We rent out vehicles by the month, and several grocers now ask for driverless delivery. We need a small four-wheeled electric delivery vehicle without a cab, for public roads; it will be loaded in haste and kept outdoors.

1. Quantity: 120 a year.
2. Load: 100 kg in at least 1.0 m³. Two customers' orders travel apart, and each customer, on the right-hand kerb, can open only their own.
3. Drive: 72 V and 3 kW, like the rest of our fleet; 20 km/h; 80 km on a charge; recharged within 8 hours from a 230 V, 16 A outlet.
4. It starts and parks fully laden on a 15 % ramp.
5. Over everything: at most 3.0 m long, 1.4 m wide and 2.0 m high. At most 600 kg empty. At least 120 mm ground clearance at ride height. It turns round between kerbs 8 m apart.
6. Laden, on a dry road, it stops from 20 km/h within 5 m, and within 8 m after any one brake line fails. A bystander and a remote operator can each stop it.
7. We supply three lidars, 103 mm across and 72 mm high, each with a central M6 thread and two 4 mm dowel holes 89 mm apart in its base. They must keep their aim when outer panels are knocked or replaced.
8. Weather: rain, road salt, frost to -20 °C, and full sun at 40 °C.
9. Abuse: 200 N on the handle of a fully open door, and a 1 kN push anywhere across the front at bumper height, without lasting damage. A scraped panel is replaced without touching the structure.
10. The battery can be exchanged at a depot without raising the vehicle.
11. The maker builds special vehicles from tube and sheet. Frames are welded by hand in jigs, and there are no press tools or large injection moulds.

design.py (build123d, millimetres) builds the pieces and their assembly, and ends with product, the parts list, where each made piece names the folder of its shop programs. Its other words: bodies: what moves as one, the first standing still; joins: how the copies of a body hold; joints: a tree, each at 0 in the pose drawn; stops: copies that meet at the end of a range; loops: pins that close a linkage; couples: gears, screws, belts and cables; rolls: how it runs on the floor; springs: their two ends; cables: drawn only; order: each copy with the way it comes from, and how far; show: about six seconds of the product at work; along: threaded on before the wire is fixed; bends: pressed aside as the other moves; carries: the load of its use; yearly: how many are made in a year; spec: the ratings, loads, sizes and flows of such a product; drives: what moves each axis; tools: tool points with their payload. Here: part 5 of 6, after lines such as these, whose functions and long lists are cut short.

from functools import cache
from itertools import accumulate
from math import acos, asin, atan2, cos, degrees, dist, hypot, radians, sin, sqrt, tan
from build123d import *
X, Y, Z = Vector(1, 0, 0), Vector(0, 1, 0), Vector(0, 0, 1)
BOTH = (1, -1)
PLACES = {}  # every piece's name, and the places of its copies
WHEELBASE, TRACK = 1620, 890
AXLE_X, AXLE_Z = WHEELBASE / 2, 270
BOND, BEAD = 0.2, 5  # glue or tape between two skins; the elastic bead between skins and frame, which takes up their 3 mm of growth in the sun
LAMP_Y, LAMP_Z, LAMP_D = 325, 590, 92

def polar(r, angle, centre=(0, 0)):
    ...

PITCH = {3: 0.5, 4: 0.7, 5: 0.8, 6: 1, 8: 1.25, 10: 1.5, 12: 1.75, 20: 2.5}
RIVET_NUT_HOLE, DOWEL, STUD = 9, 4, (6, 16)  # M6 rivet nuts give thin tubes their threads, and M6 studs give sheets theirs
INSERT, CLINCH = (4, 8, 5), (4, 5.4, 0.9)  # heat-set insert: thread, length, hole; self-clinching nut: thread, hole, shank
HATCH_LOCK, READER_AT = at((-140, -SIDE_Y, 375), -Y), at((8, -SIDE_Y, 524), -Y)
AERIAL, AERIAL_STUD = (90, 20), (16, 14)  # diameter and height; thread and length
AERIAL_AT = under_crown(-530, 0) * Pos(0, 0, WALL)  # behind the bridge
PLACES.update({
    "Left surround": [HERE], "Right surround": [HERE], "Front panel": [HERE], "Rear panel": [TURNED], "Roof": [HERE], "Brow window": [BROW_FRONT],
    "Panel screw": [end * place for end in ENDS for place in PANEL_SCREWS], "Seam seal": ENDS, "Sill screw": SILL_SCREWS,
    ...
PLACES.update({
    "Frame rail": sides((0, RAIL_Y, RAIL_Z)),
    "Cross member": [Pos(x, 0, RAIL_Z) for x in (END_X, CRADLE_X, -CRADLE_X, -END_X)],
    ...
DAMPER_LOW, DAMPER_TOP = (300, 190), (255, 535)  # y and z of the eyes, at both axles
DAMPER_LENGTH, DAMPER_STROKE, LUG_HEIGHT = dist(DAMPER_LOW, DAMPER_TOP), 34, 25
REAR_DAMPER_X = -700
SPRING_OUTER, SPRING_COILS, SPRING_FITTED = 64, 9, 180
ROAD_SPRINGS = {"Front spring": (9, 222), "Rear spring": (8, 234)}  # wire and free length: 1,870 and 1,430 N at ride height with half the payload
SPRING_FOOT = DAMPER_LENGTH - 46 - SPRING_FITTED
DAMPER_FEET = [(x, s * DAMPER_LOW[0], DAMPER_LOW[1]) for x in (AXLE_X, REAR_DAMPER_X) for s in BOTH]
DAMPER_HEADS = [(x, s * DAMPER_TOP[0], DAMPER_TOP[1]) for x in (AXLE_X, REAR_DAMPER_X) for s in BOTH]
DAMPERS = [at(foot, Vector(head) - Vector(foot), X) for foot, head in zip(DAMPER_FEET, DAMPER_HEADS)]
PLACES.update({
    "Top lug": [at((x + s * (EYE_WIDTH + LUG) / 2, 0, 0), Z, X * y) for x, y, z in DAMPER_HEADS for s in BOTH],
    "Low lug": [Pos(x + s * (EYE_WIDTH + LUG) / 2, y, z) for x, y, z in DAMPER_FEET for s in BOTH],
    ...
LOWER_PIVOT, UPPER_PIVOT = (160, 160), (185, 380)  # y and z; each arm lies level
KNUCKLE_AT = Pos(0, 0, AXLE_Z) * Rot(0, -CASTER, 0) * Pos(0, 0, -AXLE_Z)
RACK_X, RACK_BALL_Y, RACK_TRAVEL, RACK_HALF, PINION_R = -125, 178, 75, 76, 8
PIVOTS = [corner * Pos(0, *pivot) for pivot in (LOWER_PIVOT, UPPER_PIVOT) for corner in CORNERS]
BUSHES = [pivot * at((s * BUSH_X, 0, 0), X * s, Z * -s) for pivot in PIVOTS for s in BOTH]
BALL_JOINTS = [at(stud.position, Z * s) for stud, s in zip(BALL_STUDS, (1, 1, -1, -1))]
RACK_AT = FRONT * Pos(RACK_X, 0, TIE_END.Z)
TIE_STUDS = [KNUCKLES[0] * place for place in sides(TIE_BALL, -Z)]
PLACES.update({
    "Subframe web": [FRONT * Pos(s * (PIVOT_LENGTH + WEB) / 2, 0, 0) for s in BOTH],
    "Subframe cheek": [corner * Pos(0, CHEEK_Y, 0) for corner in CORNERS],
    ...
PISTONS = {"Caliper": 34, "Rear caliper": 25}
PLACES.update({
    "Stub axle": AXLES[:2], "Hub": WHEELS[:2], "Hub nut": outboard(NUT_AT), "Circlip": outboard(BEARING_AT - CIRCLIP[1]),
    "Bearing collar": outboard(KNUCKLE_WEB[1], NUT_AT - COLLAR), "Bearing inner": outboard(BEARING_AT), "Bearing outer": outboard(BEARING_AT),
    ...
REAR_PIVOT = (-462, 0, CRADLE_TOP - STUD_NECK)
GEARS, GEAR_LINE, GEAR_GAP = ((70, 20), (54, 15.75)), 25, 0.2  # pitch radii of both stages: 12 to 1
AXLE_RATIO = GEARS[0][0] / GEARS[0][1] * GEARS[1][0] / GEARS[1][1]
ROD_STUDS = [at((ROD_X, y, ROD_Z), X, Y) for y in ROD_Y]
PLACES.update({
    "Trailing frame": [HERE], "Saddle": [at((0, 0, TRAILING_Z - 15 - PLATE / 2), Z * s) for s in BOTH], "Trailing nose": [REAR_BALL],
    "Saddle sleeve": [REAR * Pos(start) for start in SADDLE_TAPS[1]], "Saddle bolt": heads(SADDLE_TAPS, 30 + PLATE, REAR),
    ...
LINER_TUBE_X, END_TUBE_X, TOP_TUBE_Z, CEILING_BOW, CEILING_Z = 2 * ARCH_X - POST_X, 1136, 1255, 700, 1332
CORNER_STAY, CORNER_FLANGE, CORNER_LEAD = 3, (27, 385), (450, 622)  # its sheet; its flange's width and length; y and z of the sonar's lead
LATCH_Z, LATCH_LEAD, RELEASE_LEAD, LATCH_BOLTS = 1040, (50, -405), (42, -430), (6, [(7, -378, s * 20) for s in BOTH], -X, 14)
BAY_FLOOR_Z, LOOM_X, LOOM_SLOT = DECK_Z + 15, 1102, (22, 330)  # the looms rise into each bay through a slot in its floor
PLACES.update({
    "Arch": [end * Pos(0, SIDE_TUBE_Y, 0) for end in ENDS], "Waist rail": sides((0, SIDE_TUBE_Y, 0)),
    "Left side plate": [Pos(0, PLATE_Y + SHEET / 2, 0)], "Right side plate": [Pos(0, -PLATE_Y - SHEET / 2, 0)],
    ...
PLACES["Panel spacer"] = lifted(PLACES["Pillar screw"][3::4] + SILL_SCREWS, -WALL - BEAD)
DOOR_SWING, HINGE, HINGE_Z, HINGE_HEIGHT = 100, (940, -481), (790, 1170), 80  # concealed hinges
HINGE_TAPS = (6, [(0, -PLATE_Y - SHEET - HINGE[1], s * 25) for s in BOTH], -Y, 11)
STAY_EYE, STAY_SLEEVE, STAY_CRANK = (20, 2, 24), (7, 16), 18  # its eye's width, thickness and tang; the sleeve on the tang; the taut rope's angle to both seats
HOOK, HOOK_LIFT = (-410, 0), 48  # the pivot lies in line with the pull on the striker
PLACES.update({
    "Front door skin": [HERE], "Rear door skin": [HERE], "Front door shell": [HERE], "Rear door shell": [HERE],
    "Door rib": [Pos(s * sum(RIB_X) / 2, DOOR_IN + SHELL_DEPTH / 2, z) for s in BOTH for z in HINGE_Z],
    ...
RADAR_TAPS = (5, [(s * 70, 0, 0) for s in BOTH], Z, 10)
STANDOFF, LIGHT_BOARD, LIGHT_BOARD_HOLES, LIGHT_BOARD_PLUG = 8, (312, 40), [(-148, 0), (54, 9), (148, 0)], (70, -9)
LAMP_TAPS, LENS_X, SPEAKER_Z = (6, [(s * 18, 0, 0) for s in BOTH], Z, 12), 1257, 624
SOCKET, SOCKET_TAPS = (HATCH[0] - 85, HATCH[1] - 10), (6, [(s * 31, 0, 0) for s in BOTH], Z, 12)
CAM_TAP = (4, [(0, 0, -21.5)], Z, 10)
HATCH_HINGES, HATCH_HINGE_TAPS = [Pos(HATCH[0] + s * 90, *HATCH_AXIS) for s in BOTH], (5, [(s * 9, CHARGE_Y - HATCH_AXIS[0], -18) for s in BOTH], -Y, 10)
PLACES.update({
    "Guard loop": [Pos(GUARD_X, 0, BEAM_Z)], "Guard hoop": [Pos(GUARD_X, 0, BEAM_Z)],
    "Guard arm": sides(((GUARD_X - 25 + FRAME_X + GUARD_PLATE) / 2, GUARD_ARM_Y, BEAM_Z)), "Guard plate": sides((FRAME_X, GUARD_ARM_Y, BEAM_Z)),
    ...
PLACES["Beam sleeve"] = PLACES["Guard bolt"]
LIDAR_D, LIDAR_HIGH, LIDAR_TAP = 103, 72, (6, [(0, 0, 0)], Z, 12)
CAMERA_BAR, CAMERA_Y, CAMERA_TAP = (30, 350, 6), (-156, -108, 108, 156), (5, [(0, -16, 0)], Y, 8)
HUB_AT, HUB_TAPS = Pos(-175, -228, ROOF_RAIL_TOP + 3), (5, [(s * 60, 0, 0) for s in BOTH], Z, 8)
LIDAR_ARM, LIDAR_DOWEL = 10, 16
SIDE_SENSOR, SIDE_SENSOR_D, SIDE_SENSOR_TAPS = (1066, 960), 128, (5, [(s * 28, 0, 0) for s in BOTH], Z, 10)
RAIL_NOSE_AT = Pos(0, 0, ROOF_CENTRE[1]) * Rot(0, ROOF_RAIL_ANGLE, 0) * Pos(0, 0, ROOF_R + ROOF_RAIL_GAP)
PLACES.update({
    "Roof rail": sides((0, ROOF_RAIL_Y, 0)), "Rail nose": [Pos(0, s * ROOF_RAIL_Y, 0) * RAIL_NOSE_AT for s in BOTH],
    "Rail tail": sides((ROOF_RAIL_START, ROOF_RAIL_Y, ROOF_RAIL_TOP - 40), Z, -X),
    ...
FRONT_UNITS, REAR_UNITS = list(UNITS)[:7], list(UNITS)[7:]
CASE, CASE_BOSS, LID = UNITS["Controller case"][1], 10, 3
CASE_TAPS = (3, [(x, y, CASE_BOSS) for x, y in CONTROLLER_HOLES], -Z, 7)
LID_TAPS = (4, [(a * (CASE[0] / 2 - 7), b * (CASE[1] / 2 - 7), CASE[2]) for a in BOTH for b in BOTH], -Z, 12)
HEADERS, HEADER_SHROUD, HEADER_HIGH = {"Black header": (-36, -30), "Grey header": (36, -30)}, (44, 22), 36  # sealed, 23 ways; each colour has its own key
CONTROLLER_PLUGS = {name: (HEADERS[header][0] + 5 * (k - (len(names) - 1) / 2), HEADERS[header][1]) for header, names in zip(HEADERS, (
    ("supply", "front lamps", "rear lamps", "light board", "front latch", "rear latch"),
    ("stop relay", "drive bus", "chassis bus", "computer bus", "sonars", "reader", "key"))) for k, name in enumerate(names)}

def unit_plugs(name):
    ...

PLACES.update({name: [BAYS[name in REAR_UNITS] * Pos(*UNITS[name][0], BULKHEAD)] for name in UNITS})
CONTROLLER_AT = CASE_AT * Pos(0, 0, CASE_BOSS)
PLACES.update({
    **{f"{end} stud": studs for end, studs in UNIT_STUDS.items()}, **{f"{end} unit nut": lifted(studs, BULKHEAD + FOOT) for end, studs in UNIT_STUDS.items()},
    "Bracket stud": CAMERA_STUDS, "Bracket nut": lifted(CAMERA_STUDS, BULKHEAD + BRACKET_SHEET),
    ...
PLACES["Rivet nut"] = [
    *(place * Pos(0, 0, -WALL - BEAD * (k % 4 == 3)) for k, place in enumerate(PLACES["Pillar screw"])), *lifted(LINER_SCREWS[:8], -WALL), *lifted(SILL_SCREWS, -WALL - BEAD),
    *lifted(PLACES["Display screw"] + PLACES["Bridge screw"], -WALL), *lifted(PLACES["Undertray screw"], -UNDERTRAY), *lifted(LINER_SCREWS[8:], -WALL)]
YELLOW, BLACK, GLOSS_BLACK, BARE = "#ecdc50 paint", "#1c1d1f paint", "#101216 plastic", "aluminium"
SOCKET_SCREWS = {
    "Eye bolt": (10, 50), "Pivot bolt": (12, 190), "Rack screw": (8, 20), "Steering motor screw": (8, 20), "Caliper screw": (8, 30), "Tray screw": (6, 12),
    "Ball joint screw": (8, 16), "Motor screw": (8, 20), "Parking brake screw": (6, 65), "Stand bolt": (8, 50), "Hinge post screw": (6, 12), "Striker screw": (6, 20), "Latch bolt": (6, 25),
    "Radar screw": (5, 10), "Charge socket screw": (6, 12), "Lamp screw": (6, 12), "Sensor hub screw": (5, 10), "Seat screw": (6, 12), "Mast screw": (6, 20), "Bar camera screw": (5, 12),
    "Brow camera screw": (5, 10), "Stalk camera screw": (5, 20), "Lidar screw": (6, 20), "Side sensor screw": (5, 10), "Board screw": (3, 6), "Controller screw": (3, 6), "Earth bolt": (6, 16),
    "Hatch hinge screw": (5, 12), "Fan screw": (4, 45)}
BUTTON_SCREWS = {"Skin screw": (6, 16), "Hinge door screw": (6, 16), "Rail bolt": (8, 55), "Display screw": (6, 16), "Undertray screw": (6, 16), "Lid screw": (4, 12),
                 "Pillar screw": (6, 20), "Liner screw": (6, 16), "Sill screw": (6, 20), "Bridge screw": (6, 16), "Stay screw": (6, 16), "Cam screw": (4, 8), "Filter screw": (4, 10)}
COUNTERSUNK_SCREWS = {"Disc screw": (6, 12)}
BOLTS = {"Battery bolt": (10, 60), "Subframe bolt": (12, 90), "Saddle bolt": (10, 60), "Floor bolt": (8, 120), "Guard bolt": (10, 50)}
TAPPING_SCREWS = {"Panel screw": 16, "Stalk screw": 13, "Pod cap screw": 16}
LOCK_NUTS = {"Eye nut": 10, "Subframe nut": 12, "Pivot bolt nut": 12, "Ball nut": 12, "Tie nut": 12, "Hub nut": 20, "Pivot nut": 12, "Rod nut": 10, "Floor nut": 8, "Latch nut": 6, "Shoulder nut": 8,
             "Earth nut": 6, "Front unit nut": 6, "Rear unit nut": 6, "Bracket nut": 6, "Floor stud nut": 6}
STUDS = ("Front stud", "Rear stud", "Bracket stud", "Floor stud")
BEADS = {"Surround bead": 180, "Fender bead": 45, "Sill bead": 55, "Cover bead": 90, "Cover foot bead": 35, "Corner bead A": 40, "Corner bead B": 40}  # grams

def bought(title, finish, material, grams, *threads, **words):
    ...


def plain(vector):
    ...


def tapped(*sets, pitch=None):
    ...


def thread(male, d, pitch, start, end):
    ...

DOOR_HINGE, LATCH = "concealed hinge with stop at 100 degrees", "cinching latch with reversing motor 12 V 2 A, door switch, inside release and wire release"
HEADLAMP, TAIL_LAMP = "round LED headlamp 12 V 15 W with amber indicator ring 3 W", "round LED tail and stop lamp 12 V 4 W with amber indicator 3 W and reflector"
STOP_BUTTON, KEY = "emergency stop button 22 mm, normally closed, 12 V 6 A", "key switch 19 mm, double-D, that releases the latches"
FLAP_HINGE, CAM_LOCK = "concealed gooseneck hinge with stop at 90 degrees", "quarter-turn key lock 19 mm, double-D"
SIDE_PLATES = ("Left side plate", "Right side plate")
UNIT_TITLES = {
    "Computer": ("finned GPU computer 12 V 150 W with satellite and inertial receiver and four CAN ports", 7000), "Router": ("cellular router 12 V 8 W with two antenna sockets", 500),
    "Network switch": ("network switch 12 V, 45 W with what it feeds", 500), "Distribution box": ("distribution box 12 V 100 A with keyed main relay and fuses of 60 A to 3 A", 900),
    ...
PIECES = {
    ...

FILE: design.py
    "Air filter": bought("pleated panel air filter 280 x 84 x 25, class G4, water-repellent, with foam rim and grip", "white plastic", "PP", 70),
    "Insert": {"bought": f"INSERT M{INSERT[0]}x{INSERT[1]}"},
    "Clinch nut": {"bought": f"CLINCH M{CLINCH[0]}"},
    "Loom seal": bought("brush cable entry 330 x 22", "black plastic", "PA6", 60),
    "Hinge post leaf": bought(DOOR_HINGE, "zinc steel", "steel", 190, tapped(HINGE_TAPS)),
    "Hinge door leaf": bought(DOOR_HINGE, "zinc steel", "steel", 150),
    "Latch": bought(LATCH, "black plastic", "steel", 420),
    "Latch hook": bought(LATCH, "zinc steel", "steel", 25),
    "Striker": bought("latch striker", "zinc steel", "steel", 110),
    "Key lock": bought(KEY, "chrome", "zinc", 45, thread(True, 19, 1, 0, -19)),
    "Key lock nut": bought("panel nut M19 x 1", "zinc steel", "steel", 4, thread(False, 19, 1, 0, 4)),
    "Main switch": bought("two-pole key switch 19 mm, double-D, 12 V 2 A", "chrome", "zinc", 45, thread(True, 19, 1, 0, -19)),
    "Main switch nut": bought("panel nut M19 x 1", "zinc steel", "steel", 4, thread(False, 19, 1, 0, 4)),
    "Release pull": bought("pull knob 19 mm for two sheathed wires", "red plastic", "zinc", 60, thread(True, 19, 1, 0, -19)),
    "Release nut": bought("panel nut M19 x 1", "zinc steel", "steel", 4, thread(False, 19, 1, 0, 4)),
    "Hatch hinge base": bought(FLAP_HINGE, "zinc steel", "steel", 85, tapped(HATCH_HINGE_TAPS)),
    "Hatch hinge arm": bought(FLAP_HINGE, "zinc steel", "steel", 55),
    "Hatch lock": bought(CAM_LOCK, BLACK, "zinc", 30, thread(True, 19, 1, 0, -19)),
    "Hatch barrel": bought(CAM_LOCK, BLACK, "zinc", 12, tapped(CAM_TAP)),
    "Hatch cam": bought("cranked cam 50 mm for a quarter-turn lock", "zinc steel", "steel", 20),
    "Hatch lock nut": bought("panel nut M19 x 1", "zinc steel", "steel", 4, thread(False, 19, 1, 0, 4)),
    "Stay eye": bought(f"swaged eye terminal M6 for 3 mm wire rope, cranked {STAY_CRANK} degrees", "steel", "stainless steel 304", 10),
    "Gasket": bought("hollow door seal 20 x 14 of EPDM sponge, 50 N/m, as an endless ring", "black rubber", "foam", 190),
    "Seam seal": bought("self-adhesive EPDM foam tape 5 x 3", "black rubber", "foam", 3),
    "Stop button": bought(STOP_BUTTON, "red plastic", "PA6", 60, thread(True, 22, 1.5, 0, -16)),
    "Stop ring": bought("panel nut M22 x 1.5", "black plastic", "PA6", 3, thread(False, 22, 1.5, 0, 7)),
    "Headlamp": bought(HEADLAMP, BLACK, "aluminium", 450, tapped(LAMP_TAPS)),
    "Headlamp lens": bought(HEADLAMP, "#f4f6f8 plastic", "PC", 50),
    "Tail lamp": bought(TAIL_LAMP, BLACK, "aluminium", 300, tapped(LAMP_TAPS)),
    "Tail lamp lens": bought(TAIL_LAMP, "red plastic", "PC", 50),
    "Green lens": bought("indicator lens 17 mm", "#35e08a plastic", "PC", 3),
    "Speaker": bought("horn speaker 12 V 15 W with amplifier", "black plastic", "ABS", 350, tapped(LAMP_TAPS)),
    "Display": bought("dot-matrix LED display 12 V 40 W", BLACK, "aluminium", 5000),
    "Card reader": bought("card reader 12 V 1 W", "black plastic", "ABS", 60),
    "Charge socket": bought("charging socket 16 A", "black plastic", "PA6", 180, tapped(SOCKET_TAPS)),
    "Radar": bought("radar 77 GHz 12 V 7 W, CAN", "black plastic", "aluminium", 600, tapped(RADAR_TAPS)),
    "Sonar": bought("ultrasonic sensor 12 V, LIN", "black plastic", "ABS", 15),
    "Lidar": bought("lidar 16 lines 12 V 8 W, Ethernet", "#202226 plastic", "aluminium", 830, tapped(LIDAR_TAP)),
    "Camera": bought("camera 12 V 1 W, coaxial", BLACK, "aluminium", 60, tapped(CAMERA_TAP)),
    "Button camera": bought("fisheye camera 12 V 1 W, coaxial", "black plastic", "aluminium", 30),
    "Side sensor": bought("side radar 12 V 4 W, CAN", "black plastic", "ABS", 380, tapped(SIDE_SENSOR_TAPS)),
    "Sensor hub": bought("sensor interface box 12 V 6 W, Ethernet", BLACK, "aluminium", 900, tapped(HUB_TAPS)),
    "Antenna": bought("satellite antenna", "white plastic", "ABS", 400),
    "Aerial": bought("combination roof antenna with two LTE elements and one of 868 MHz, own ground plane, IP67", "black plastic", "ASA", 220, thread(True, AERIAL_STUD[0], 1, 0, -AERIAL_STUD[1])),
    "Aerial nut": bought("panel nut M16 x 1", "zinc steel", "steel", 6, thread(False, AERIAL_STUD[0], 1, 0, 4)),
    "Grommet": bought("cable grommet 22 mm", "black rubber", "rubber EPDM", 3),
    "Roof grommet": bought("sealing grommet 22 mm for a 7 mm cable", "black rubber", "rubber EPDM", 4),
    "Post grommet": bought("sealing grommet 24 mm for a 20 mm tube", "black rubber", "rubber EPDM", 3),
    "Blind grommet": bought("blanking grommet 10 mm", "black rubber", "rubber EPDM", 1),
    "Lead grommet": bought("cable grommet 10 mm", "black rubber", "rubber EPDM", 1),
    "Screw collar": bought("flanged compression limiter M6 x 3", "blackened steel", "steel", 2),
    "Rivet nut": bought("knurled rivet nut M6, flush head", "zinc steel", "steel", 4, thread(False, 6, PITCH[6], 0, -15)),
    "Dowel": {"bought": f"ISO2338 {DOWEL}x10"},
    "Lidar dowel": {"bought": f"ISO2338 {DOWEL}x{LIDAR_DOWEL}"},
    "Controller case": bought("die-cast case 188 x 128 x 30 with ears and lid seal, IP67", BARE, "aluminium", 410, tapped(CASE_TAPS, LID_TAPS)),
    **{name: bought(f"sealed board header, 23 ways of 8 A, {name.split()[0].lower()} key", f"{name.split()[0].lower()} plastic", "PBT-GF30", 35) for name in HEADERS},
    **{name: {"bought": f"STUD M{STUD[0]}x{STUD[1]}"} for name in STUDS},
    **{name: bought(f"elastic polyurethane adhesive, bead {BEAD} mm thick", "black rubber", "TPE", grams) for name, grams in BEADS.items()},
    "Standoff": {"bought": f"STANDOFF M3x{STANDOFF}"},
    **{name: bought(title, "#3a3c40 paint", "aluminium", grams) for name, (title, grams) in UNIT_TITLES.items()},
    **{name: {"bought": f"{standard} M{d}x{length}", "finish": "blackened steel"} for standard, table in (("ISO4762", SOCKET_SCREWS), ("ISO7380", BUTTON_SCREWS),
       ("ISO10642", COUNTERSUNK_SCREWS), ("ISO4017", BOLTS)) for name, (d, length) in table.items()},
    **{name: {"bought": f"TAPPING 4.2x{length}", "finish": "blackened steel"} for name, length in TAPPING_SCREWS.items()},
    **{name: {"bought": f"ISO7040 M{d}"} for name, d in LOCK_NUTS.items()},
}


def some(name, *numbers):
    return [f"{name}-{k}" for k in numbers or range(1, len(PLACES[name]) + 1)]

def named(*items):
    """Copies: a piece's name stands for all of its copies, (name, numbers...) for some."""
    return [copy for item in items for copy in (some(*item) if isinstance(item, tuple) else some(item) if item in PLACES else [item])]


def share(parts, k, *names):
    """The k-th of so many equal shares of each piece's copies."""
    return [copy for name in names for n in [len(PLACES[name]) // parts] for copy in some(name)[(k - 1) * n:k * n]]


def join(kind, first, second, *numbers):
    """Each copy of the first piece to the copy of the second that numbers gives (0: none), or to all of them."""
    pairs = [(a, f"{second}-{k}") for a, k in zip(some(first), numbers) if k] if numbers else [(a, b) for a in some(first) for b in some(second)]
    return [[a, b, kind] for a, b in pairs]


JOINS = [
    # Ladder, subframe, arms and guard: MAG fillet welds
    *(pair for name in ("Cross member", "Tray") for pair in join("weld", name, "Frame rail")),
    *(pair for name in ("Outrigger", "Drop tube", "Body stand") for pair in join("weld", name, "Frame rail", 1, 2, 1, 2)),
    *join("weld", "Hanger", "Outrigger", 1, 2, 3, 4), *join("weld", "Hanger", "Sill tube", 1, 2, 1, 2), *join("weld", "Cradle tube", "Sill tube"), *join("weld", "Bearer", "Sill tube"),
    *join("weld", "Battery guide", "Bearer", 1, 2), *join("weld", "Bearer sleeve", "Bearer", *[1] * 4, *[2] * 4), *join("weld", "Liner bracket", "Cradle tube", 1, 1, 2, 2),
    *join("weld", "Drop tube", "Bumper beam", 1, 1, 2, 2), *join("weld", "Drop tube", "Nose bracket", 1, 1, 2, 2), *join("weld", "Stand cap", "Body stand", 1, 2, 3, 4),
    *join("weld", "Top lug", "Frame rail", 1, 1, 2, 2, 1, 1, 2, 2), *join("weld", "Pivot bracket", "Cradle tube", 2), *join("weld", "Rod hanger", "Frame rail", 1),
    *join("weld", "Charge plate", "Sill tube", 2), *join("weld", "Nose post", "Nose bracket", 1, 1, 1, 1, 2, 2, 2, 2), *join("weld", "Nose post", "Charge plate", *[0] * 8, 1, 1),
    *join("weld", "Subframe web", "Subframe cheek"), *join("weld", "Subframe cheek", "Subframe foot", 1, 2), *join("weld", "Subframe web", "Subframe foot"),
    *join("weld", "Lower wishbone", "Pivot tube", 1, 2), *join("weld", "Upper wishbone", "Pivot tube", 3, 4), *join("weld", "Low lug", "Lower wishbone", 1, 1, 2, 2),
    *join("weld", "Low lug", "Saddle", 0, 0, 0, 0, 1, 1, 2, 2), *join("weld", "Saddle", "Trailing frame"), *join("weld", "Trailing nose", "Trailing frame"),
    *join("weld", "Guard hoop", "Guard loop"), *join("weld", "Guard arm", "Guard loop"), *join("weld", "Guard plate", "Guard arm", 1, 2),
    *join("weld", "Beam sleeve", "Bumper beam", 1, 1, 1, 1), *join("weld", "Outrigger sleeve", "Outrigger", 1, 2, 3, 4),
    *join("weld", "Subframe sleeve", "Frame rail", 1, 2, 1, 2), *join("weld", "Saddle sleeve", "Trailing frame"),
    # Body frame and bridge: TIG
    *join("weld", "Deck sleeve", "Floor tube", 1, 1, 2, 2), *join("weld", "Deck sleeve", "Deck tube", 0, 0, 0, 0, 3, 3, 4, 4), *join("weld", "Rail sleeve", "Roof rail", 1, 1, 1, 2, 2, 2),
    *([plate, copy, "weld"] for k, plate in enumerate(named(*SIDE_PLATES), 1)
      for copy in named(("Arch", k), ("Waist rail", k), ("Door post", k, 5 - k), ("Lidar arm", k), "Cross tube", "Floor tube", "Deck tube", "Display tube")),
    *join("weld", "Waist rail", "Arch", 1, 2), *join("weld", "Door post", "Waist rail", 1, 2, 2, 1), *join("weld", "Door post", "Arch", 1, 2, 2, 1), *join("weld", "Skirt post", "Waist rail", 1, 2, 1, 2),
    *join("weld", "Stay block", "Cross tube", 0, 0, 6, 7), *join("weld", "Lidar arm", "Arch", 1, 2),
    *join("weld", "Roof post", "Cross tube", 8, 9, 10, 8, 9, 10), *join("weld", "Lamp plate", "Cross tube", 2, 3), *join("weld", "Bridge face", "Bridge"),
    *(pair for hand in "AB" for pair in join("weld", f"Corner stay {hand}", "Cross tube", 2, 3)), *join("weld", "Splash plate", "Cross tube", 2, 2, 3, 3), *join("weld", "Splash plate", "Deck tube", 3, 3, 4, 4),
    # Press fits and rivet nuts
    *join("press", "Dowel", "Sensor seat", 1, 1, 1), *join("press", "Dowel", "Camera bar", 0, 0, 0, 1), *join("press", "Lidar dowel", "Lidar arm", 1, 1, 2, 2),
    *([nut, copy, "crimp"] for nut, copy in zip(some("Rivet nut"), named(*(item for post, arch in ((1, 1), (2, 2), (4, 1), (3, 2)) for item in (("Door post", post, post, post), ("Arch", arch))),
                                                                         ("Deck tube", 3, 1, 3, 1, 4, 2, 4, 2), ("Skirt post", 1, 1, 3, 3), ("Display tube", 2, 1, 2, 1),
                                                                         ("Roof rail", 1, 1, 1, 2, 2, 2), ("Bearer", *[1] * 4, *[2] * 4), ("Liner bracket", 1, 1, 2, 2, 3, 3, 4, 4),
                                                                         *((f"Corner stay {hand}", k, k) for k in (1, 2) for hand in "BA")))),
    *join("press", "Tube plug", "Sill tube", 1, 2, 0, 0, 2, 1), *join("press", "Tube plug", "Bumper beam", 0, 0, 1, 1, 0, 0, 2, 2), *join("press", "Rail plug", "Frame rail", 1, 2, 2, 1),
    *join("press", "Pivot bush", "Pivot tube", 1, 1, 2, 2, 3, 3, 4, 4), *join("press", "Bearing outer", "Hub", 1, 2),
    *join("press", "Standoff", "Nose bracket", 1, 1, 1), *join("press", "Front stud", "Front bulkhead"), *join("press", "Bracket stud", "Front bulkhead"), *join("press", "Rear stud", "Rear bulkhead"),
    *join("press", "Floor stud", "Front bay floor"), *join("press", "Clinch nut", "Rear bay floor"), *join("press", "Insert", "Air box"),
    *(pair for name in HEADERS for pair in join("solder", name, "Controller board")),
    # Cargo liner, skins and doors: polyurethane adhesive
    *(["Floor-1", copy, "glue"] for copy in named(("Cross tube", 1, 11, 12), "Floor tube", "Deck tube")),
    *([boss, f"{'Left' if place.position.Y > 0 else 'Right'} surround-1", "glue"] for boss, place in zip(some("Screw boss"), PLACES["Screw boss"])), *join("glue", "Ceiling", "Cross tube", 4, 5), *join("glue", "Ceiling", "Cross tube", 6, 7), *join("glue", "Divider", "Floor"), *join("glue", "Divider", "Ceiling", 1),
    *join("glue", "Shelf", "Divider"), *join("glue", "Front bulkhead", "Shelf", 1), *join("glue", "Rear bulkhead", "Shelf", 2),
    *join("glue", "Front bulkhead", "Deck tube", 3), *join("glue", "Front bulkhead", "Cross tube", 4), *join("glue", "Rear bulkhead", "Deck tube", 4), *join("glue", "Rear bulkhead", "Cross tube", 5),
    *(pair for k, end in enumerate(("Front", "Rear"), 1) for other in ((f"{end} bulkhead", 1), ("Cross tube", k + 1), ("Loom seal", k)) for pair in join("glue", f"{end} bay floor", *other)),
    *join("glue", "Surround bead", "Arch", 1, 2), *join("glue", "Left surround", "Surround bead", 1), *join("glue", "Right surround", "Surround bead", 2),
    *join("glue", "Roof", "Left surround"), *join("glue", "Roof", "Right surround"), *join("glue", "Seam seal", "Roof"),
    *join("glue", "Fender bead", "Waist rail", 1, 2, 2, 1), *join("glue", "Fender bead", "Skirt post", 1, 2, 4, 3),
    *join("glue", "Fender A", "Fender bead", 2, 4), *join("glue", "Fender B", "Fender bead", 1, 3), *join("glue", "Left fender cap", "Fender B", 1), *join("glue", "Right fender cap", "Fender A", 1),
    *(pair for hand in "AB" for name in ("Corner stay", "Fender") for pair in join("glue", f"Corner bead {hand}", f"{name} {hand}", 1, 2)),
    *join("glue", "Sill bead", "Waist rail", 2), *join("glue", "Skirt post", "Sill bead", 0, 1, 0, 1), *join("glue", "Right sill", "Sill bead"), *join("glue", "Hatch hinge arm", "Hatch"),
    *join("glue", "Cover bead", "Arch", 1), *join("glue", "Cover foot bead", "Waist rail", 1), *join("glue", "Left cover", "Cover bead"), *join("glue", "Left cover", "Cover foot bead"),
    *([spacer, panel, "glue"] for spacer, panel in zip(some("Panel spacer"), named("Front pillar panel", "Rear pillar panel", ("Left sill", 1, 1, 1, 1)))),
    *join("glue", "Nose insert", "Nose"), *join("glue", "Tail insert", "Tail"), *join("glue", "Brow window", "Roof"),
    *join("glue", "Front door shell", "Front door skin"), *join("glue", "Rear door shell", "Rear door skin"), *join("glue", "Gasket", "Right side plate"),
    *(pair for name in ("Hinge strap", "Striker block", "Stay block", "Handle") for pair in join("glue", name, "Front door skin", 1) + join("glue", name, "Rear door skin", 0, 1)),
    *([rib, f"{end.title()} door {name}-1", "glue"] for k, end in ((1, "front"), (2, "rear")) for rib in share(2, k, "Door rib") for name in ("skin", "shell")),
    *join("glue", "Rail nose", "Roof rail", 1, 2), *join("glue", "Rail tail", "Roof rail", 1, 2), *join("glue", "Antenna plinth", "Roof"), *join("glue", "Antenna", "Antenna plinth"),
    # Small sensors and lenses are bedded in their holes with sealant
    *([sonar, skin, "glue"] for sonar, skin in zip(some("Sonar"), [skin for k in (1, 2) for skin in [f"Fender A-{k}"] * 3 + [f"Fender B-{k}"] * 2 + share(2, k, "Sonar holder")])),
    *join("glue", "Sonar holder", "Nose", 1, 1, 1, 1), *join("glue", "Sonar holder", "Tail", 0, 0, 0, 0, 1, 1, 1, 1),
    *([camera, skin, "glue"] for camera, skin in zip(some("Button camera"), named("Left surround", "Right surround", ("Front panel", 1, 1), "Rear panel", "Roof", "Rear pillar panel"))),
    *join("glue", "Green lens", "Nose insert"), *join("glue", "Card reader", "Right sill"),
]

# ---------------------------------------------------------------- what moves
SIDES = ((1, "left", 1), (2, "right", -1))
DOORS = ((1, "front", 1), (2, "rear", -1))
BODIES, JOINTS, LOOPS, STOPS, SPRINGS = {"body": []}, [], [], [], []
point = lambda place: plain(place.position)
axis = lambda place: plain(Plane(place).z_dir)


def joint(name, kind, on, where, way, copies, **words):
    """A joint, and the body of the same name that it moves."""
    BODIES[name] = named(*copies)
    JOINTS.append({"name": name, "type": kind, "on": on, "moves": name, "at": plain(where), "axis": plain(way), **words})


def damper_angles(pivot, foot, head):
    """How far an arm turns about pivot, in its own plane, until the damper is at either end of its stroke."""
    a, b, now = dist(pivot, foot), dist(pivot, head), dist(foot, head)
    between = lambda change: degrees(acos((a * a + b * b - now * now - (DAMPER_LENGTH + change) ** 2 + DAMPER_LENGTH ** 2) / (2 * a * b)))
    return [round(between(0) - between(s * DAMPER_STROKE), 2) for s in BOTH]


def road_spring_copy(k):
    return named(*ROAD_SPRINGS)[k - 1]


def rubber_stops(k):
    return [[f"{name}-{k}", f"Damper body-{k}"] for name in ("Rebound stop", "Bump stop")]


def damper(k, name, on, kind):
    seat, rod_name = DAMPERS[k - 1] * Pos(0, 0, SPRING_FOOT), f"{name} rod"
    joint(name, kind, on, DAMPER_FEET[k - 1], X if kind == "hinge" else axis(seat), [("Damper body", k), ("Spring seat", k), road_spring_copy(k)])
    joint(rod_name, "slide", name, seat.position, axis(seat), [("Damper rod", k), ("Bump stop", k), ("Rebound stop", k)], range=[-DAMPER_STROKE, DAMPER_STROKE])
    LOOPS.append({"between": [rod_name, "body"], "at": plain(DAMPER_HEADS[k - 1]), "type": "ball"})
    STOPS.extend({"joint": rod_name, "at": s * DAMPER_STROKE, "between": pair} for s, pair in zip(BOTH, rubber_stops(k)))
    SPRINGS.append({"copy": road_spring_copy(k), "from": [name, point(seat)], "to": [rod_name, point(seat * Pos(0, 0, SPRING_FITTED))]})


def damper_foot(k):
    return [("Low lug", 2 * k - 1, 2 * k), ("Damper ball", k), ("Eye bolt", k), ("Eye nut", k)]


def arm(k):
    return [("Pivot tube", k), *share(4, k, "Pivot bush", "Ball housing"), ("Ball joint screw", 2 * k - 1, 2 * k)]


def wheel(k):
    return share(4, k, "Brake disc", "Disc screw", "Wheel", "Tyre", "Wheel bolt")


WISHBONE_RANGE = damper_angles(LOWER_PIVOT, DAMPER_LOW, DAMPER_TOP)
HEAVE_RANGE = damper_angles(REAR_PIVOT[::2], (REAR_DAMPER_X, DAMPER_LOW[1]), (REAR_DAMPER_X, DAMPER_TOP[1]))
ROLL = min(map(abs, damper_angles(REAR_PIVOT[1:], DAMPER_LOW, DAMPER_TOP)))

joint("steering", "slide", "body", RACK_AT.position, Y, ["Rack bar"], range=[-RACK_TRAVEL, RACK_TRAVEL])
joint("steering pinion", "hinge", "body", PLACES["Rack pinion"][0].position, Z, ["Rack pinion", "Steering output"])
STOPS += [{"joint": "steering", "at": s * RACK_TRAVEL, "between": ["Rack bar-1", "Rack housing-1"]} for s in BOTH]
for k, side, s in SIDES:
    lower, upper, knuckle, tie = (f"{side} {name}" for name in ("suspension", "upper arm", "knuckle", "tie rod"))
    joint(lower, "hinge", "body", PIVOTS[k - 1].position, X * s, [("Lower wishbone", k), *arm(k), *damper_foot(k)], range=WISHBONE_RANGE,
          holds_by=[road_spring_copy(k), f"Damper rod-{k}"])
    joint(upper, "hinge", "body", PIVOTS[k + 1].position, X * s, [("Upper wishbone", k), *arm(k + 2)])
    joint(knuckle, "ball", lower, BALL_JOINTS[k - 1].position, Z,
          [("Ball stud", k, k + 2), ("Ball nut", k, k + 2), ("Caliper", k), *share(4, k, "Caliper screw"),
           *share(2, k, "Knuckle", "Steering arm", "Shoulder bolt", "Shoulder nut", "Tie stud", "Tie nut", "Stub axle", "Hub nut", "Bearing collar", "Bearing inner")])
    joint(tie, "ball", "steering", PLACES["Tie rod"][k - 1].position, Z, [("Tie rod", k), ("Gaiter clip", k)])
    joint(f"{side} front wheel", "hinge", knuckle, (AXLE_X, s * TRACK / 2, AXLE_Z), Y, [*share(2, k, "Hub", "Bearing outer", "Circlip"), *wheel(k)])
    damper(k, f"{side} front damper", lower, "hinge")
    LOOPS += [{"between": [upper, knuckle], "at": point(BALL_JOINTS[k + 1]), "type": "ball"}, {"between": [tie, knuckle], "at": point(TIE_STUDS[k - 1]), "type": "ball"}]
    STOPS += [{"joint": lower, "at": end, "between": pair} for end, pair in zip(WISHBONE_RANGE, rubber_stops(k))]

joint("rear axle", "ball", "body", REAR_PIVOT, Z,
      ["Trailing frame", "Trailing nose", "Saddle", "Saddle sleeve", "Saddle bolt", "Pivot housing", ("Ball joint screw", 9, 10), *damper_foot(3), *damper_foot(4), "Transaxle", "Traction motor", "Motor screw",
       "Parking brake", "Parking brake screw", "Rear caliper", *share(2, 2, "Caliper screw"), ("Rod stud", 1), ("Rod nut", 1)], range={"tilt": HEAVE_RANGE, "lean": [-ROLL, ROLL], "turn": [-1, 1]},
      holds_by=[road_spring_copy(3), "Damper rod-3"])  # tilt is heave, lean is roll; both rear springs hold it
joint("lateral rod", "ball", "body", ROD_STUDS[1].position, X, ["Lateral rod"])
LOOPS.append({"between": ["lateral rod", "rear axle"], "at": point(ROD_STUDS[0]), "type": "ball"})
for k, side, s in SIDES:
    joint(f"{side} rear wheel", "hinge", "rear axle", (-AXLE_X, s * TRACK / 2, AXLE_Z), Y, [("Half shaft", k), *wheel(k + 2)])
    damper(k + 2, f"{side} rear damper", "rear axle", "ball")
for name, copies in (("differential", ["Differential"]), ("middle shaft", ["Middle shaft"]), ("rotor", ["Input pinion", "Traction rotor"])):
    joint(name, "hinge", "rear axle", PLACES[copies[0]][0].position, Y, copies)

for k, end, s in DOORS:
    joint(f"{end} latch", "hinge", "body", PLACES["Latch hook"][k - 1].position, X * -s, [("Latch hook", k)], range=[0, HOOK_LIFT])
    joint(f"{end} door", "hinge", "body", (s * HINGE[0], HINGE[1], LATCH_Z), Z * s,
          [f"{end.title()} door skin", f"{end.title()} door shell", *["Key lock", "Key lock nut", ("Lead grommet", 11)] * (k == 1), *((name, k) for name in ("Stay block", "Stay eye", "Stay screw")),
           *share(2, k, "Door rib", "Hinge strap", "Hinge door leaf", "Hinge door screw", "Handle", "Striker block", "Striker", "Striker screw")],
          range=[0, DOOR_SWING], after={f"{end} latch": HOOK_LIFT}, holds_by="hand")
    STOPS += [{"joint": f"{end} door", "at": 0, "between": [f"{end.title()} door shell-1", f"Gasket-{k}"]},
              {"joint": f"{end} door", "at": DOOR_SWING, "between": [f"Hinge door leaf-{2 * k}", f"Hinge post leaf-{2 * k}"]}]

joint("hatch", "hinge", "body", HATCH_HINGES[0].position, X, ["Hatch", "Hatch hinge arm", "Hatch lock", "Hatch lock nut"], range=[0, 90], after={"hatch lock": 90}, holds_by="hand")
joint("hatch lock", "hinge", "hatch", HATCH_LOCK.position, Y, ["Hatch barrel", "Hatch cam", "Cam screw"], range=[0, 90], holds_by=["Hatch barrel-1", "Hatch lock-1"])
STOPS += [{"joint": "hatch", "at": 0, "between": ["Hatch-1", "Nose post-9"]}, {"joint": "hatch", "at": 90, "between": ["Hatch hinge arm-1", "Hatch hinge base-1"]},
          *({"joint": "hatch lock", "at": end, "between": ["Hatch barrel-1", "Hatch lock-1"]} for end in (0, 90))]

COUPLES = [
    {"follows": "steering pinion", "drive": "steering", "ratio": round(degrees(1 / PINION_R), 3), "between": ["Rack pinion-1", "Rack bar-1"], "unit": True},
    *({"follows": f"{side} rear wheel", "drive": "differential", "ratio": 1, "between": [f"Half shaft-{k}", "Differential-1"], "unit": True} for k, side, s in SIDES),  # equal speeds, as when running straight
    {"follows": "middle shaft", "drive": "differential", "ratio": -GEARS[0][0] / GEARS[0][1], "between": ["Middle shaft-1", "Differential-1"], "unit": True},
    {"follows": "rotor", "drive": "middle shaft", "ratio": round(-GEARS[1][0] / GEARS[1][1], 4), "between": ["Input pinion-1", "Middle shaft-1"], "unit": True},
]
MOTOR_TORQUE, GEAR_EFFICIENCY = (12, 45), 0.94  # rated and peak, Nm
AXLE_TORQUE = [round(torque * AXLE_RATIO * GEAR_EFFICIENCY) for torque in MOTOR_TORQUE]
DRIVES = [
    {"joint": "differential", "by": ["Traction motor-1", "Traction rotor-1"], "rated": AXLE_TORQUE[0], "peak": AXLE_TORQUE[1], "speed": 1200, "brake": True},  # 20 km/h
    {"joint": "steering", "by": ["Steering motor-1", "Steering output-1"], "rated": 3500, "peak": 5000, "speed": 45},
    *({"joint": f"{end} latch", "by": [f"Latch-{k}", f"Latch hook-{k}"], "rated": 2, "peak": 5, "speed": 90} for k, end, s in DOORS),
]


# ---------------------------------------------------------------- order of assembly
def put(way, travel, *items):
    return [{"put": named(*items), "from": plain(way), "travel": travel}]


def each(way, travel, *items):
    return [step for item in items for step in put(way, travel, item)]


def guide(path, *items):
    return [{"put": named(*items), "path": [plain(move) for move in path]}]


def axial(travel, *items, sign=1):
    """Each copy along its own axis; those that point the same way go in one step."""
    steps = []
    for item in items:
        ways = {}
        for copy in named(item):
            name, k = copy.rsplit("-", 1)
            ways.setdefault(tuple(plain(Plane(PLACES[name][int(k) - 1]).z_dir * sign)), []).append(copy)
        steps += [step for way, copies in ways.items() for step in put(way, travel, *copies)]
    return steps


def singly(travel, *items):
    return [step for copy in named(*items) for step in axial(travel, copy)]


def group(name, first, *steps):
    return [{"group": name, "steps": [{"put": named(*first)}, *(step for more in steps for step in more)]}]


def arm_group(k):
    s, low = BOTH[(k - 1) % 2], k < 3
    return group(f"arm {k}", [("Pivot tube", k)], put(Y * s, 40, ("Lower wishbone", k) if low else ("Upper wishbone", k - 2)), put(Z, 40, ("Low lug", 2 * k - 1, 2 * k)) * low, put(X, 130, ("Pivot spacer", k)),
                 *(put(axis(BUSHES[n - 1]), 50, ("Pivot bush", n), ("Pivot core", n)) for n in (2 * k - 1, 2 * k)),
                 put(-Z if low else Z, 90, ("Ball housing", k), ("Ball stud", k)), axial(25, ("Ball joint screw", 2 * k - 1, 2 * k)))


def corner_groups(k, s):
    """Hub, knuckle and both arms of one side."""
    return [*group(f"hub {k}", [("Hub", k)], put(Y * -s, 70, ("Bearing inner", k), ("Bearing outer", k)), put(Y * -s, 20, ("Circlip", k))),
            *group(f"knuckle {k}", [("Knuckle", k)], put(Y * -s, 60, ("Steering arm", k)), axial(45, ("Shoulder bolt", 2 * k - 1, 2 * k)), axial(20, ("Shoulder nut", 2 * k - 1, 2 * k)),
                   put(Y * -s, 160, ("Stub axle", k)), each(Y * s, 100, ("Bearing collar", 2 * k - 1), f"@hub {k}", ("Bearing collar", 2 * k), ("Hub nut", k))),
            *group(f"corner {k}", [f"@arm {k}"], each(KNUCKLE_UP, 70, f"@knuckle {k}", f"@arm {k + 2}"), axial(22, ("Ball nut", k, k + 2)))]


def brake_steps(k, s):
    return [*each(Y * s, 80, ("Brake disc", k), ("Disc screw", k)), *put(-X, 100, named(*PISTONS)[k - 1]), *singly(40, ("Caliper screw", 2 * k - 1, 2 * k))]


def damper_group(k):
    down = -Plane(DAMPERS[k - 1]).z_dir
    return group(f"damper {k}", [*share(4, k, "Damper body", "Damper rod", "Bump stop", "Rebound stop"), ("Damper ball", k, k + 4)], put(down, 330, road_spring_copy(k)), put(down, 150, ("Spring seat", k)))


def damper_steps(*numbers):
    return [*(step for k in numbers for step in put(axis(DAMPERS[k - 1]), 300, f"@damper {k}")), *axial(60, ("Eye bolt", *numbers)), *axial(25, ("Eye nut", *numbers))]


def door_group(k, end):
    mine = lambda name: (name, *range(2 * k - 1, 2 * k + 1))
    return group(f"{end} door", [f"{end.title()} door skin"], put(-Y, 30, ("Handle", k)), (put(-Y, 30, "Key lock") + put(Y, 30, "Key lock nut")) * (k == 1),
                 each(Y, 50, ("Hinge strap", k), ("Striker block", k), ("Stay block", k), mine("Door rib"), f"{end.title()} door shell", ("Striker", k), ("Stay eye", k)),
                 axial(30, mine("Striker screw"), ("Stay screw", k)), axial(8, ("Lead grommet", 11)) * (k == 1),
                 put(Y, 50, mine("Hinge door leaf"), mine("Hinge post leaf")), put(Y, 30, *share(2, k, "Hinge door screw")))


def surround_group(k, side):
    return group(f"{side} surround", [f"{side.title()} surround"],
                 axial(30, ("Button camera", k), *(copy for copy, place in zip(some("Screw boss"), PLACES["Screw boss"]) if place.position.Y * BOTH[k - 1] > 0)))


def pillar_groups(k, side, s):
    mine = lambda name: (name, 2 * k - 1, 2 * k)
    return [*group(f"{side} front pillar", [("Front pillar panel", k)], put(Y * s, 30, ("Side sensor", k), ("Lead grommet", k + 6)), axial(20, mine("Side sensor screw")), put(Y * -s, 10, ("Panel spacer", k))),
            *group(f"{side} rear pillar", [("Rear pillar panel", k)], put(Y * s, 30, ("Camera stalk", k), ("Button camera", k + 6), ("Lead grommet", k + 8)), axial(20, mine("Stalk screw")), put(Z, 20, ("Camera", k + 4)),
                   axial(30, ("Stalk camera screw", k)), put(Y * -s, 10, ("Panel spacer", k + 2)))]


def end_groups(k, name, s):
    sonars, cap = share(2, k, "Sonar"), lambda side: axial(10, f"{side} fender cap") * (k == 1)
    return [*group(f"fender A{k}", [("Fender A", k)], axial(30, *sonars[:3]), cap("Right")), *group(f"fender B{k}", [("Fender B", k)], axial(30, *sonars[3:5]), cap("Left")),
            *group(name.lower(), [name], put(X * s, 30, f"{name} insert"), axial(20, *share(2, k, "Sonar holder")), axial(30, *sonars[5:]), axial(20, "Green lens") * (k == 1))]


def liner_steps(k, end, side):
    """The liner, then the screws at its top, its long leg and its short leg, each pair through the open arch."""
    steps = put(Y * side, 260, ("Arch liner", k + 1))
    for first, way in zip((1, 9, 17), (-Z, X * end, X * -end)):
        pair = (first + 2 * k, first + 2 * k + 1)
        steps += guide([way * 20, Y * side * 260], ("Screw collar", *(n + 8 for n in pair))) + guide([way * 20, Y * side * 260], ("Liner screw", *pair))
    return steps


KNUCKLE_UP = Plane(KNUCKLE_AT).z_dir
ARCHES = [(a, a * s) for a in BOTH for s in BOTH]  # end and side: front left, front right, rear right, rear left
ORDER = [
    # Ladder frame, in its jig
    {"put": named("Frame rail")}, *each(Z, 80, "Cross member", "Outrigger", "Body stand", "Stand cap", "Top lug"),
    *each(-Z, 80, "Tray", "Rod hanger", "Hanger", "Sill tube", "Cradle tube", "Bearer", "Drop tube", "Bumper beam"), *put(-X, 60, "Pivot bracket"), *put(-Y, 60, "Charge plate"),
    *put(X, 150, ("Nose bracket", 1)), *put(-X, 150, ("Nose bracket", 2)), *axial(30, "Nose post"), *axial(65, "Beam sleeve", "Bearer sleeve", "Outrigger sleeve", "Subframe sleeve"),
    *put(Z, 20, "Battery guide"), *put(X, 150, ("Liner bracket", 1, 2)), *put(-X, 150, ("Liner bracket", 3, 4)),
    *axial(20, ("Rivet nut", *range(39, 55)), "Tube plug", "Rail plug"), *axial(15, "Standoff", sign=-1),
    *put(Z, 150, "Brake actuator", "Brake valve", "Backup battery"), *axial(20, "Tray screw"), *axial(60, "Charge socket"), *axial(20, "Charge socket screw"),
    *axial(30, "Main switch", "Main switch nut", "Release pull", "Release nut", "Earth bolt", "Earth nut"), *put(-Y, 30, "Hatch hinge base", "Hatch hinge arm"), *axial(20, "Hatch hinge screw"),
    *axial(40, "Radar"), *axial(20, "Radar screw", "Light board", "Board screw"),
    # Front module
    *(step for k in range(1, 5) for step in arm_group(k) + damper_group(k)), *(step for k, side, s in SIDES for step in corner_groups(k, s)),
    *group("front module", [("Subframe web", 1)], each(-X, 30, "Subframe cheek", ("Subframe web", 2)), put(Z, 30, "Subframe foot"),
           *(put(Y * s, 100, f"@corner {k}") + put(Y * s, 45, *share(4, k, "Pivot shim"), *share(4, k + 2, "Pivot shim")) for k, side, s in SIDES), axial(200, "Pivot bolt"), axial(22, "Pivot bolt nut"),
           guide([KNUCKLE_UP * 55, X * -200], "Rack housing", "Rack bar", "Rack pinion", "Tie rod", "Tie stud", "Gaiter", "Gaiter clamp", "Gaiter clip"), axial(25, "Rack screw", "Tie nut"),
           guide([Z * 30, X * -120], "Steering motor", "Steering output"), axial(30, "Steering motor screw"), damper_steps(1, 2), brake_steps(1, 1), brake_steps(2, -1)),
    *put(-Z, 450, "@front module"), *axial(95, "Subframe bolt"), *singly(30, "Subframe nut"),
    # Rear axle
    *group("rear axle", ["Trailing frame"], axial(30, "Saddle sleeve"), put(-Z, 30, "Saddle"), each(Z, 40, "Trailing nose", ("Low lug", 5, 6, 7, 8)), put(-Z, 80, "Pivot housing", "Pivot stud"), axial(25, ("Ball joint screw", 9, 10)),
           put(Z, 100, "Transaxle", "Half shaft", "Differential", "Middle shaft", "Input pinion"), axial(70, "Saddle bolt"), guide([Y * 35, Z * 200], "Traction motor", "Traction rotor"),
           singly(25, "Motor screw"), axial(35, "Parking brake"), axial(75, "Parking brake screw"), brake_steps(3, 1), brake_steps(4, -1), damper_steps(3, 4)),
    *put(-Z, 450, "@rear axle"), *axial(25, "Pivot nut"), *axial(60, ("Eye bolt", 5, 6, 7, 8)), *axial(25, ("Eye nut", 5, 6, 7, 8)), *put(-X, 60, "Lateral rod", "Rod stud"), *axial(20, "Rod nut"),
    # Body frame, in its jig
    *(step for k, side, s in SIDES for step in group(f"{side} frame", [("Waist rail", k)], each(Y * s, 40, ("Arch", k), ("Door post", k, 5 - k), ("Skirt post", k, k + 2)), put(Y * -s, 20, SIDE_PLATES[k - 1]),
                                                    put(X, 80, ("Lidar arm", k)), put(Z, 20, *share(2, k, "Lidar dowel")))),
    *group("body frame", ["@left frame"], put(-Y, 30, "Cross tube", "Floor tube", "Deck tube", "Display tube"), put(-Y, 30, "@right frame"), axial(40, "Roof post", "Deck sleeve"), put(-Z, 60, "Lamp plate"),
           put(-Z, 40, "Corner stay A", "Corner stay B", "Splash plate"), put(-Z, 20, ("Stay block", 3, 4)), axial(20, ("Rivet nut", *range(1, 33), *range(55, 63)), ("Lead grommet", 12, 13, 14, 15))),
    *put(Z, 20, "Stand shim"), *put(Z, 500, "@body frame"),
    # Cargo liner
    *guide([Z * 125, X * -2200], "Floor"), *axial(10, ("Body washer", *range(1, 9))), *axial(125, "Floor bolt"), *axial(30, ("Body washer", 9, 10, 11, 12)), *singly(30, "Floor nut"),
    *axial(55, "Stand bolt"), *put(Z, 900, "Divider"),
    *(step for k, end, s in DOORS for step in guide([X * s * 200, Y * -200], ("Latch", k), ("Latch hook", k))),
    *guide([X * 200, Y * -200], "Latch bolt"), *guide([X * -200, Y * -200], "Latch nut"),
    *(step for k, end, s in DOORS for step in each(X * s, 1250, ("Ceiling", k), ("Shelf", k))),
    # Doors
    *axial(20, ("Lead grommet", 1, 3, 4, 5, 6), "Blind grommet"), *put(-Y, 60, "Gasket"), *(step for name in ("Stay eye", "Stay screw") for step in guide([Z * -80, Y * -200], (name, 3, 4))),
    *(step for k, end, s in DOORS for step in door_group(k, end) + [{**put(-Y, 100, f"@{end} door")[0], "aside": {f"Latch hook-{k}": [0, 0, 23 * s]}}]), *axial(20, "Hinge post screw"),
    # Equipment
    *put(X, 150, "Headlamp", "Headlamp lens", "Speaker"), *put(-X, 150, "Tail lamp", "Tail lamp lens"),
    *(step for k, (a, s) in enumerate(ARCHES) for step in guide([X * a * -40, Z * -30, Y * s * 320], ("Lamp screw", 2 * k + 1, 2 * k + 2))), *guide([X * -20, Z * -40, X * 200], ("Lamp screw", 9, 10)),
    *group("controller board", ["Controller board"], put(X, 20, *HEADERS)),
    *group("controller", ["Controller case"], each(X, 40, "@controller board", "Controller screw", "Controller lid", "Lid screw")),
    *group("front bay", ["Front bulkhead"], axial(20, "Front stud", "Bracket stud", sign=-1), put(X, 30, *FRONT_UNITS[:-1], "@controller", ("Lead grommet", 2)), axial(20, "Front unit nut")),
    *group("rear bay", ["Rear bulkhead"], axial(20, "Rear stud", sign=-1), put(-X, 30, *REAR_UNITS), axial(20, "Rear unit nut")),
    *(step for k, end, s in DOORS for step in guide([X * s * 8, Z * 800], f"@{end} bay")),
    *group("air box", ["Air box"], axial(15, "Insert"), put(Z, 20, "Blower"), axial(50, ("Fan screw", 1, 2, 3, 4)), put(-Y, 290, "Air filter"), put(-Y, 20, "Filter cover"), axial(15, "Filter screw")),
    *group("front bay floor", ["Front bay floor"], put(-Z, 20, "Floor stud"), put(Z, 20, "@air box", "Reservoir"), axial(15, "Floor stud nut")), *put(X, 300, "@front bay floor"),
    *group("rear bay floor", ["Rear bay floor"], axial(10, "Clinch nut"), put(Z, 20, "Exhaust fan"), axial(50, ("Fan screw", 5, 6, 7, 8))), *guide([Z * 6, X * -300], "@rear bay floor"),
    *(step for k, end, s in DOORS for step in guide([Z * 12, X * s * 300], ("Loom seal", k))),
    *group("driving cameras", ["Camera bracket"], put(Z, 20, ("Camera", 7, 8, 9)), axial(20, "Brow camera screw")), *put(X, 30, "@driving cameras"), *axial(20, "Bracket nut"),
    *put(X, 60, "Display"), *axial(20, "Display screw"),
    *(step for k, (a, s) in enumerate(ARCHES) for step in liner_steps(k, a, s)),
    # Skins
    *(step for k, side, s in SIDES for step in surround_group(k, side) + pillar_groups(k, side, s)), *end_groups(1, "Nose", 1), *end_groups(2, "Tail", -1),
    *put(X, 120, "@nose"), *put(-X, 120, "@tail"), *put(Y, 20, ("Surround bead", 1), ("Fender bead", 1, 4), ("Corner bead B", 1), ("Corner bead A", 2), "Cover bead", "Cover foot bead"),
    *put(-Y, 20, ("Surround bead", 2), ("Fender bead", 2, 3), ("Corner bead A", 1), ("Corner bead B", 2), "Sill bead"),
    *each(Y, 200, "@fender B1", "@fender A2"), *guide([Y * 6, Z * 900], "@left surround"), *each(Y, 200, "@left front pillar", "@left rear pillar", "Left cover"),
    *group("hatch", ["Hatch"], put(-Y, 30, "Hatch lock", "Hatch barrel"), each(Y, 30, "Hatch lock nut", "Hatch cam", "Cam screw")), *put(-Y, 60, "@hatch"),
    *each(-Y, 200, "@fender A1", "@fender B2", "Right sill", "Card reader"), *guide([Y * -6, Z * 900], "@right surround"), *each(-Y, 200, "@right front pillar", "@right rear pillar"),
    *each(Z, 80, "Left pod", "Right pod", ("Lidar", 1, 2), "Pod cap"), *axial(60, "Lidar screw", "Pod cap screw"),
    *axial(25, ("Screw collar", *range(1, 9)), "Skin screw", "Pillar screw"),
    *group("roof", ["Roof"], axial(30, "Roof grommet", "Brow window", ("Button camera", 6), "Antenna plinth", "Antenna", "Aerial", "Aerial nut")), *put(Z, 250, "@roof"), *axial(15, "Post grommet"),
    *(step for k, end, s in DOORS for step in guide([Z * -4, X * s * 60], ("Seam seal", k))),
    *group("front panel", ["Front panel"], axial(30, ("Button camera", 3, 4))), *put(X, 150, "@front panel"),
    *group("rear panel", ["Rear panel"], axial(60, ("Button camera", 5), "Stop button", "Stop ring")), *put(-X, 150, "@rear panel"), *axial(20, "Panel screw"),
    # Battery, after the skins, as it is changed
    *put(-Z, 30, "Undertray"), *axial(20, "Undertray screw"), *put(Y, 900, "Battery"), *axial(70, "Battery washer", "Battery bolt"),
    *group("left sill", ["Left sill"], put(-Y, 10, ("Panel spacer", 5, 6, 7, 8))), *put(Y, 30, "@left sill"), *axial(20, "Sill screw"),
    # Roof sensors, guard and wheels
    *(step for k, side, s in SIDES for step in group(f"{side} rail", [("Roof rail", k)], axial(45, *share(2, k, "Rail sleeve"), ("Rivet nut", *range(30 + 3 * k, 33 + 3 * k))),
                                                    put(Plane(RAIL_NOSE_AT).x_dir, 30, ("Rail nose", k)), put(-X, 30, ("Rail tail", k))) + put(Z, 60, f"@{side} rail")),
    *group("deck", ["Bridge deck"], put(Z, 30, "Sensor hub", ("Grommet", 1)), axial(20, "Sensor hub screw")), *put(Z, 60, "@deck"), *axial(65, "Rail bolt"),
    *group("mast", ["Sensor seat"], axial(15, ("Dowel", 1, 2, 3)), put(Z, 30, "Mast", ("Lidar", 3)), axial(30, ("Mast screw", 1, 2))),
    *group("camera bar", ["Camera bar"], put(-Z, 15, ("Dowel", 4)), put(Z, 20, ("Camera", 1, 2, 3, 4)), axial(20, "Bar camera screw")),
    *group("bridge", ["Bridge"], put(-Z, 250, "Bridge face"), put(Z, 30, "@mast", ("Grommet", 2)), axial(20, "Seat screw"), put(Z, 60, "@camera bar"), axial(30, ("Mast screw", 3))),
    *put(Z, 150, "@bridge"), *axial(20, "Bridge screw"),
    *group("guard", ["Guard loop"], put(Z, 60, "Guard hoop"), each(-X, 40, "Guard arm", "Guard plate")), *guide([X * 4, Z * -60, X * 200], "@guard"), *axial(60, "Guard bolt"),
    *(step for k, s in zip(range(1, 5), BOTH * 2) for step in put(Y * s, 200, ("Wheel", k), ("Tyre", k))), *axial(45, "Wheel bolt"),
]


# ---------------------------------------------------------------- electrics and brake lines
# The 10 mm cables (25 mm2) are single cores, each with its return. All others hold both leads. Looms are tied to the frame every 250 mm.
# The main switch, behind the hatch, has two poles: one wakes the battery's cut-off relay, the other holds the distribution box's main relay, whose coil the backup battery feeds.
# 72 V rail, insulated from the frame and watched by the battery: 150 A peak, through the fuse box and the main contactor to the inverter, and back over the fuse box's minus bar.
#   A 5 A lead from the live side feeds the inverter's logic and precharge. The inverter closes the contactor once it is charged, and frees the parking brake by a second driver.
#   The charger (21 A, fused at 30) and the converter (15 A, fused at 25) hang on the fuse box too.
# Mains: three cores from the socket to the charger, which blocks the drive while it is plugged in. The earth pin has its own bolt on the frame;
#   the bare faces under the body's bolts carry it on to the body frame.
# 12 V rail: the converter, 80 A, over a 100 A fuse to the isolator in the front bay. Display and blower hang on the isolator's input, rear hub and exhaust fan on the fuse box, with 5 A each.
# Essential branch, behind the isolator's diode: distribution box and backup battery. If pack, converter or trunk fails, the other loads drop off, and the computer is told and stops the vehicle.
#   That stop takes 76 A at most of the backup battery's 100: steering 25, brake 20, computer 13, controller 10, network 4, coils 4.
# Heat: the blower draws 40 l/s from between the frame rails through the air box's vanes and filter, at 1.9 m/s, and blows them up the computer's fins, over the ceiling and down the rear bay.
#   The exhaust fan blows them out under the rear floor; it is the weaker one, so that no dust is drawn in at the seams.
#   That is 48 W/K: the front bay's 215 W and 150 W of sun warm it by 8 K, and the air leaves 21 K warm with the roof's sun and the rear bay's 310 W.
# Traction motor: three phases of 150 A peak from the inverter, through glands; resolver and winding sensor on a lead of their own.
# Steering motor (25 A, through the stop relay) and brake actuator (20 A): drivers and angle sensor built in; supply from the distribution box.
# Stop relay: it drops out when either button is pressed, the radio stop is sent or the controller's heartbeat fails, and stays out until it is reset by key or radio.
#   At once it opens the contactor, applies the service brake by wire and lights the stop lamps. After 2 s, at rest, it cuts the steering and sets the parking brake. The controller reads its state.
# Controller (10 A): two changeover relays for each latch motor (2 A, both ways); low-side outputs for lamps, indicators, stop lamps and light board; a resetting fuse in each feed;
#   inputs for door switches, key, card reader and sonars. It has three separate CAN buses, each a line: drive (inverter, battery), chassis (brake, steering) and computer.
# Computer (13 A): a CAN port for each radar, front cameras and antenna on coaxial leads, display, speaker. Network switch: lidars, router and sensor hub, which it also feeds, and the rear hub.
# Router and stop relay: coaxial leads to the aerial on the roof. Sensor hub: roof lidar and bar cameras. Rear hub: rear cameras and rear sonars.
ORANGE, RED, GREY, DARK, EARTH = "orange rubber", "red rubber", "grey rubber", "black rubber", "green rubber"
LOW_LANE, HIGH_LANE, BAY_LANE, ROOF_LANE = 465, 600, 715, 1410  # heights of the runs under the floor, over the bays' floors and under the roof


def cable(d, finish, *way):
    """Straight runs between corners, with bends of four diameters. A body's name puts the corners after it on that body."""
    body, corners, through = "body", [], []
    for item in way:
        if isinstance(item, str):
            body = item
        elif not corners or (Vector(item) - corners[-1][1]).length > 1:
            corners.append((body, Vector(item)))
    for k, ((first, a), (second, b)) in enumerate(zip(corners, corners[1:])):
        ends = (k > 0, k < len(corners) - 2)
        heading = (b - a).normalized()
        bend = min(4 * d, ((b - a).length - 1) / max(sum(ends), 1))
        through += [[first, plain(a + heading * bend * ends[0]), plain(heading)], [second, plain(b - heading * bend * ends[1]), plain(heading)]]
    return {"d": d, "finish": finish, "through": through}


def spot(place, *offset):
    return (place * Pos(*offset)).position


def tail(place, depth, lead=20):
    """The two corners by which a lead leaves the back of a part."""
    return [spot(place, 0, 0, -depth), spot(place, 0, 0, -depth - lead)]


def plug(name, k, drop=42):
    """From a unit's k-th plug down, and out to the loom."""
    x, y, z = unit_plugs(name)[k - 1]
    tip = spot(PLACES[name][0], x, y - 14, z)
    return [tip, tip - Z * drop, Vector((LOOM_X - 2 * (k % 4)) * (1 if tip.X > 0 else -1), tip.Y, tip.Z - drop)]

def socket(name):
    """From one of the controller's two plugs out to the loom."""
    tip = spot(CONTROLLER_AT, *CONTROLLER_PLUGS[name], CASE[2] - CASE_BOSS + LID)
    return [tip, Vector(LOOM_X, tip.Y, tip.Z)]


def link(d, finish, first, second):
    """Two ways that both end in a bay's loom, joined there."""
    a, b = (Vector([c for c in way if not isinstance(c, str)][-1]) for way in (first, second))
    knee = [(a.X, b.Y, a.Z)] * (min(abs(a.Y - b.Y), abs(a.Z - b.Z)) > 8 * d)
    return cable(d, finish, *first, "body", *knee, *second[::-1])


def riser(end, y, z=HIGH_LANE):
    """Up through the floor of the front (1) or rear (-1) bay."""
    return [(end * LOOM_X, y, z), (end * LOOM_X, y, BAY_LANE)]


def under_deck(end, y):
    """From the low lane over the battery to the loom of a bay."""
    return [(end * 465, y, LOW_LANE), (end * 490, y, HIGH_LANE - 10), *riser(end, y, HIGH_LANE - 10)]


def trunk(d, finish, front, y, rear):
    a, b = (Vector(way[-1]) for way in (front, rear))
    knees = [[(p.X, y, p.Z)] * (abs(p.Y - y) > 8 * d) for p in (a, b)]
    return cable(d, finish, *front, *knees[0], *under_deck(1, y)[::-1], *under_deck(-1, y), *knees[1], *rear[::-1])


def under_roof(y):
    """Along the roof, and down into the front bay."""
    return [(560, y, ROOF_LANE - 8), (900, y, ROOF_LANE - 50), (LOOM_X - 60, y, 1290), (LOOM_X, y, 1240)]


def aerial_lead(k, lane, unit):
    """Coaxial, from the aerial's stud over the ceiling to the front bay."""
    stud, bend = tail(AERIAL_AT * Pos(polar(3, 120 * k)), AERIAL_STUD[1], 34)
    return link(4, DARK, [stud, bend, (bend.X + 40, lane, bend.Z), (-400, lane, ROOF_LANE), *under_roof(lane)], unit)


def sonar_leads(k, end):
    """A chain along each flank, and across the nose."""
    flip = lambda x, y, z: (end * x, end * y, z)
    a_corner, a_arch, a_sill, b_corner, b_arch, a_inner, b_inner, a_outer, b_outer = [tail(place, 20, 10) for place in PLACES["Sonar"][9 * k - 9:9 * k]]
    over = lambda s: [flip(660, s * 470, 628), flip(1040, s * 470, 628), *(flip(x, s * CORNER_LEAD[0], CORNER_LEAD[1]) for x in (1105, 1170)), flip(1170, s * 445, 520)]
    chain = lambda first, second, *way: cable(3, DARK, *first, *way, *second[::-1])
    return [chain(a_sill, a_arch, flip(380, -425, 470), flip(440, -425, 470), flip(470, -465, 520)), chain(a_arch, a_corner, *over(-1)), chain(b_arch, b_corner, *over(1)),
            chain(a_corner, a_outer, flip(1195, -380, 400)), chain(b_corner, b_outer, flip(1195, 380, 400)), chain(a_outer, a_inner), chain(b_outer, b_inner), chain(a_inner, b_inner),
            link(4, DARK, [*b_inner, flip(1190, 110, 560), *riser(end, end * 110, 580)], socket("sonars") if end > 0 else plug("Rear hub", 7))]


def lamp_leads(end):
    """The tail lamps' leads go to the controller and, for the stop lamps, to the stop relay."""
    left, right_ = ([(end * (END_TUBE_X + 18), s * LAMP_Y, LAMP_Z + 22), (end * (END_TUBE_X - 4), s * LAMP_Y, LAMP_Z + 22)] for s in BOTH)
    feeds = [link(5, DARK, [*left, (END_TUBE_X - 4, 200, LAMP_Z + 22), *riser(end, 152, LAMP_Z + 32)], socket("front lamps"))] if end > 0 else [
        cable(d, DARK, *lamp, (-END_TUBE_X + 4, y, LAMP_Z + 22), *under_deck(-1, y)[1::-1], *under_deck(1, y), (LOOM_X, source[-1].Y, BAY_LANE), *source[::-1])
        for d, lamp, y, source in ((5, left, 75, socket("rear lamps")), (3, right_, -70, plug("Stop relay", 8)))]
    return [cable(4, DARK, *right_, *left[::-1]), *feeds]
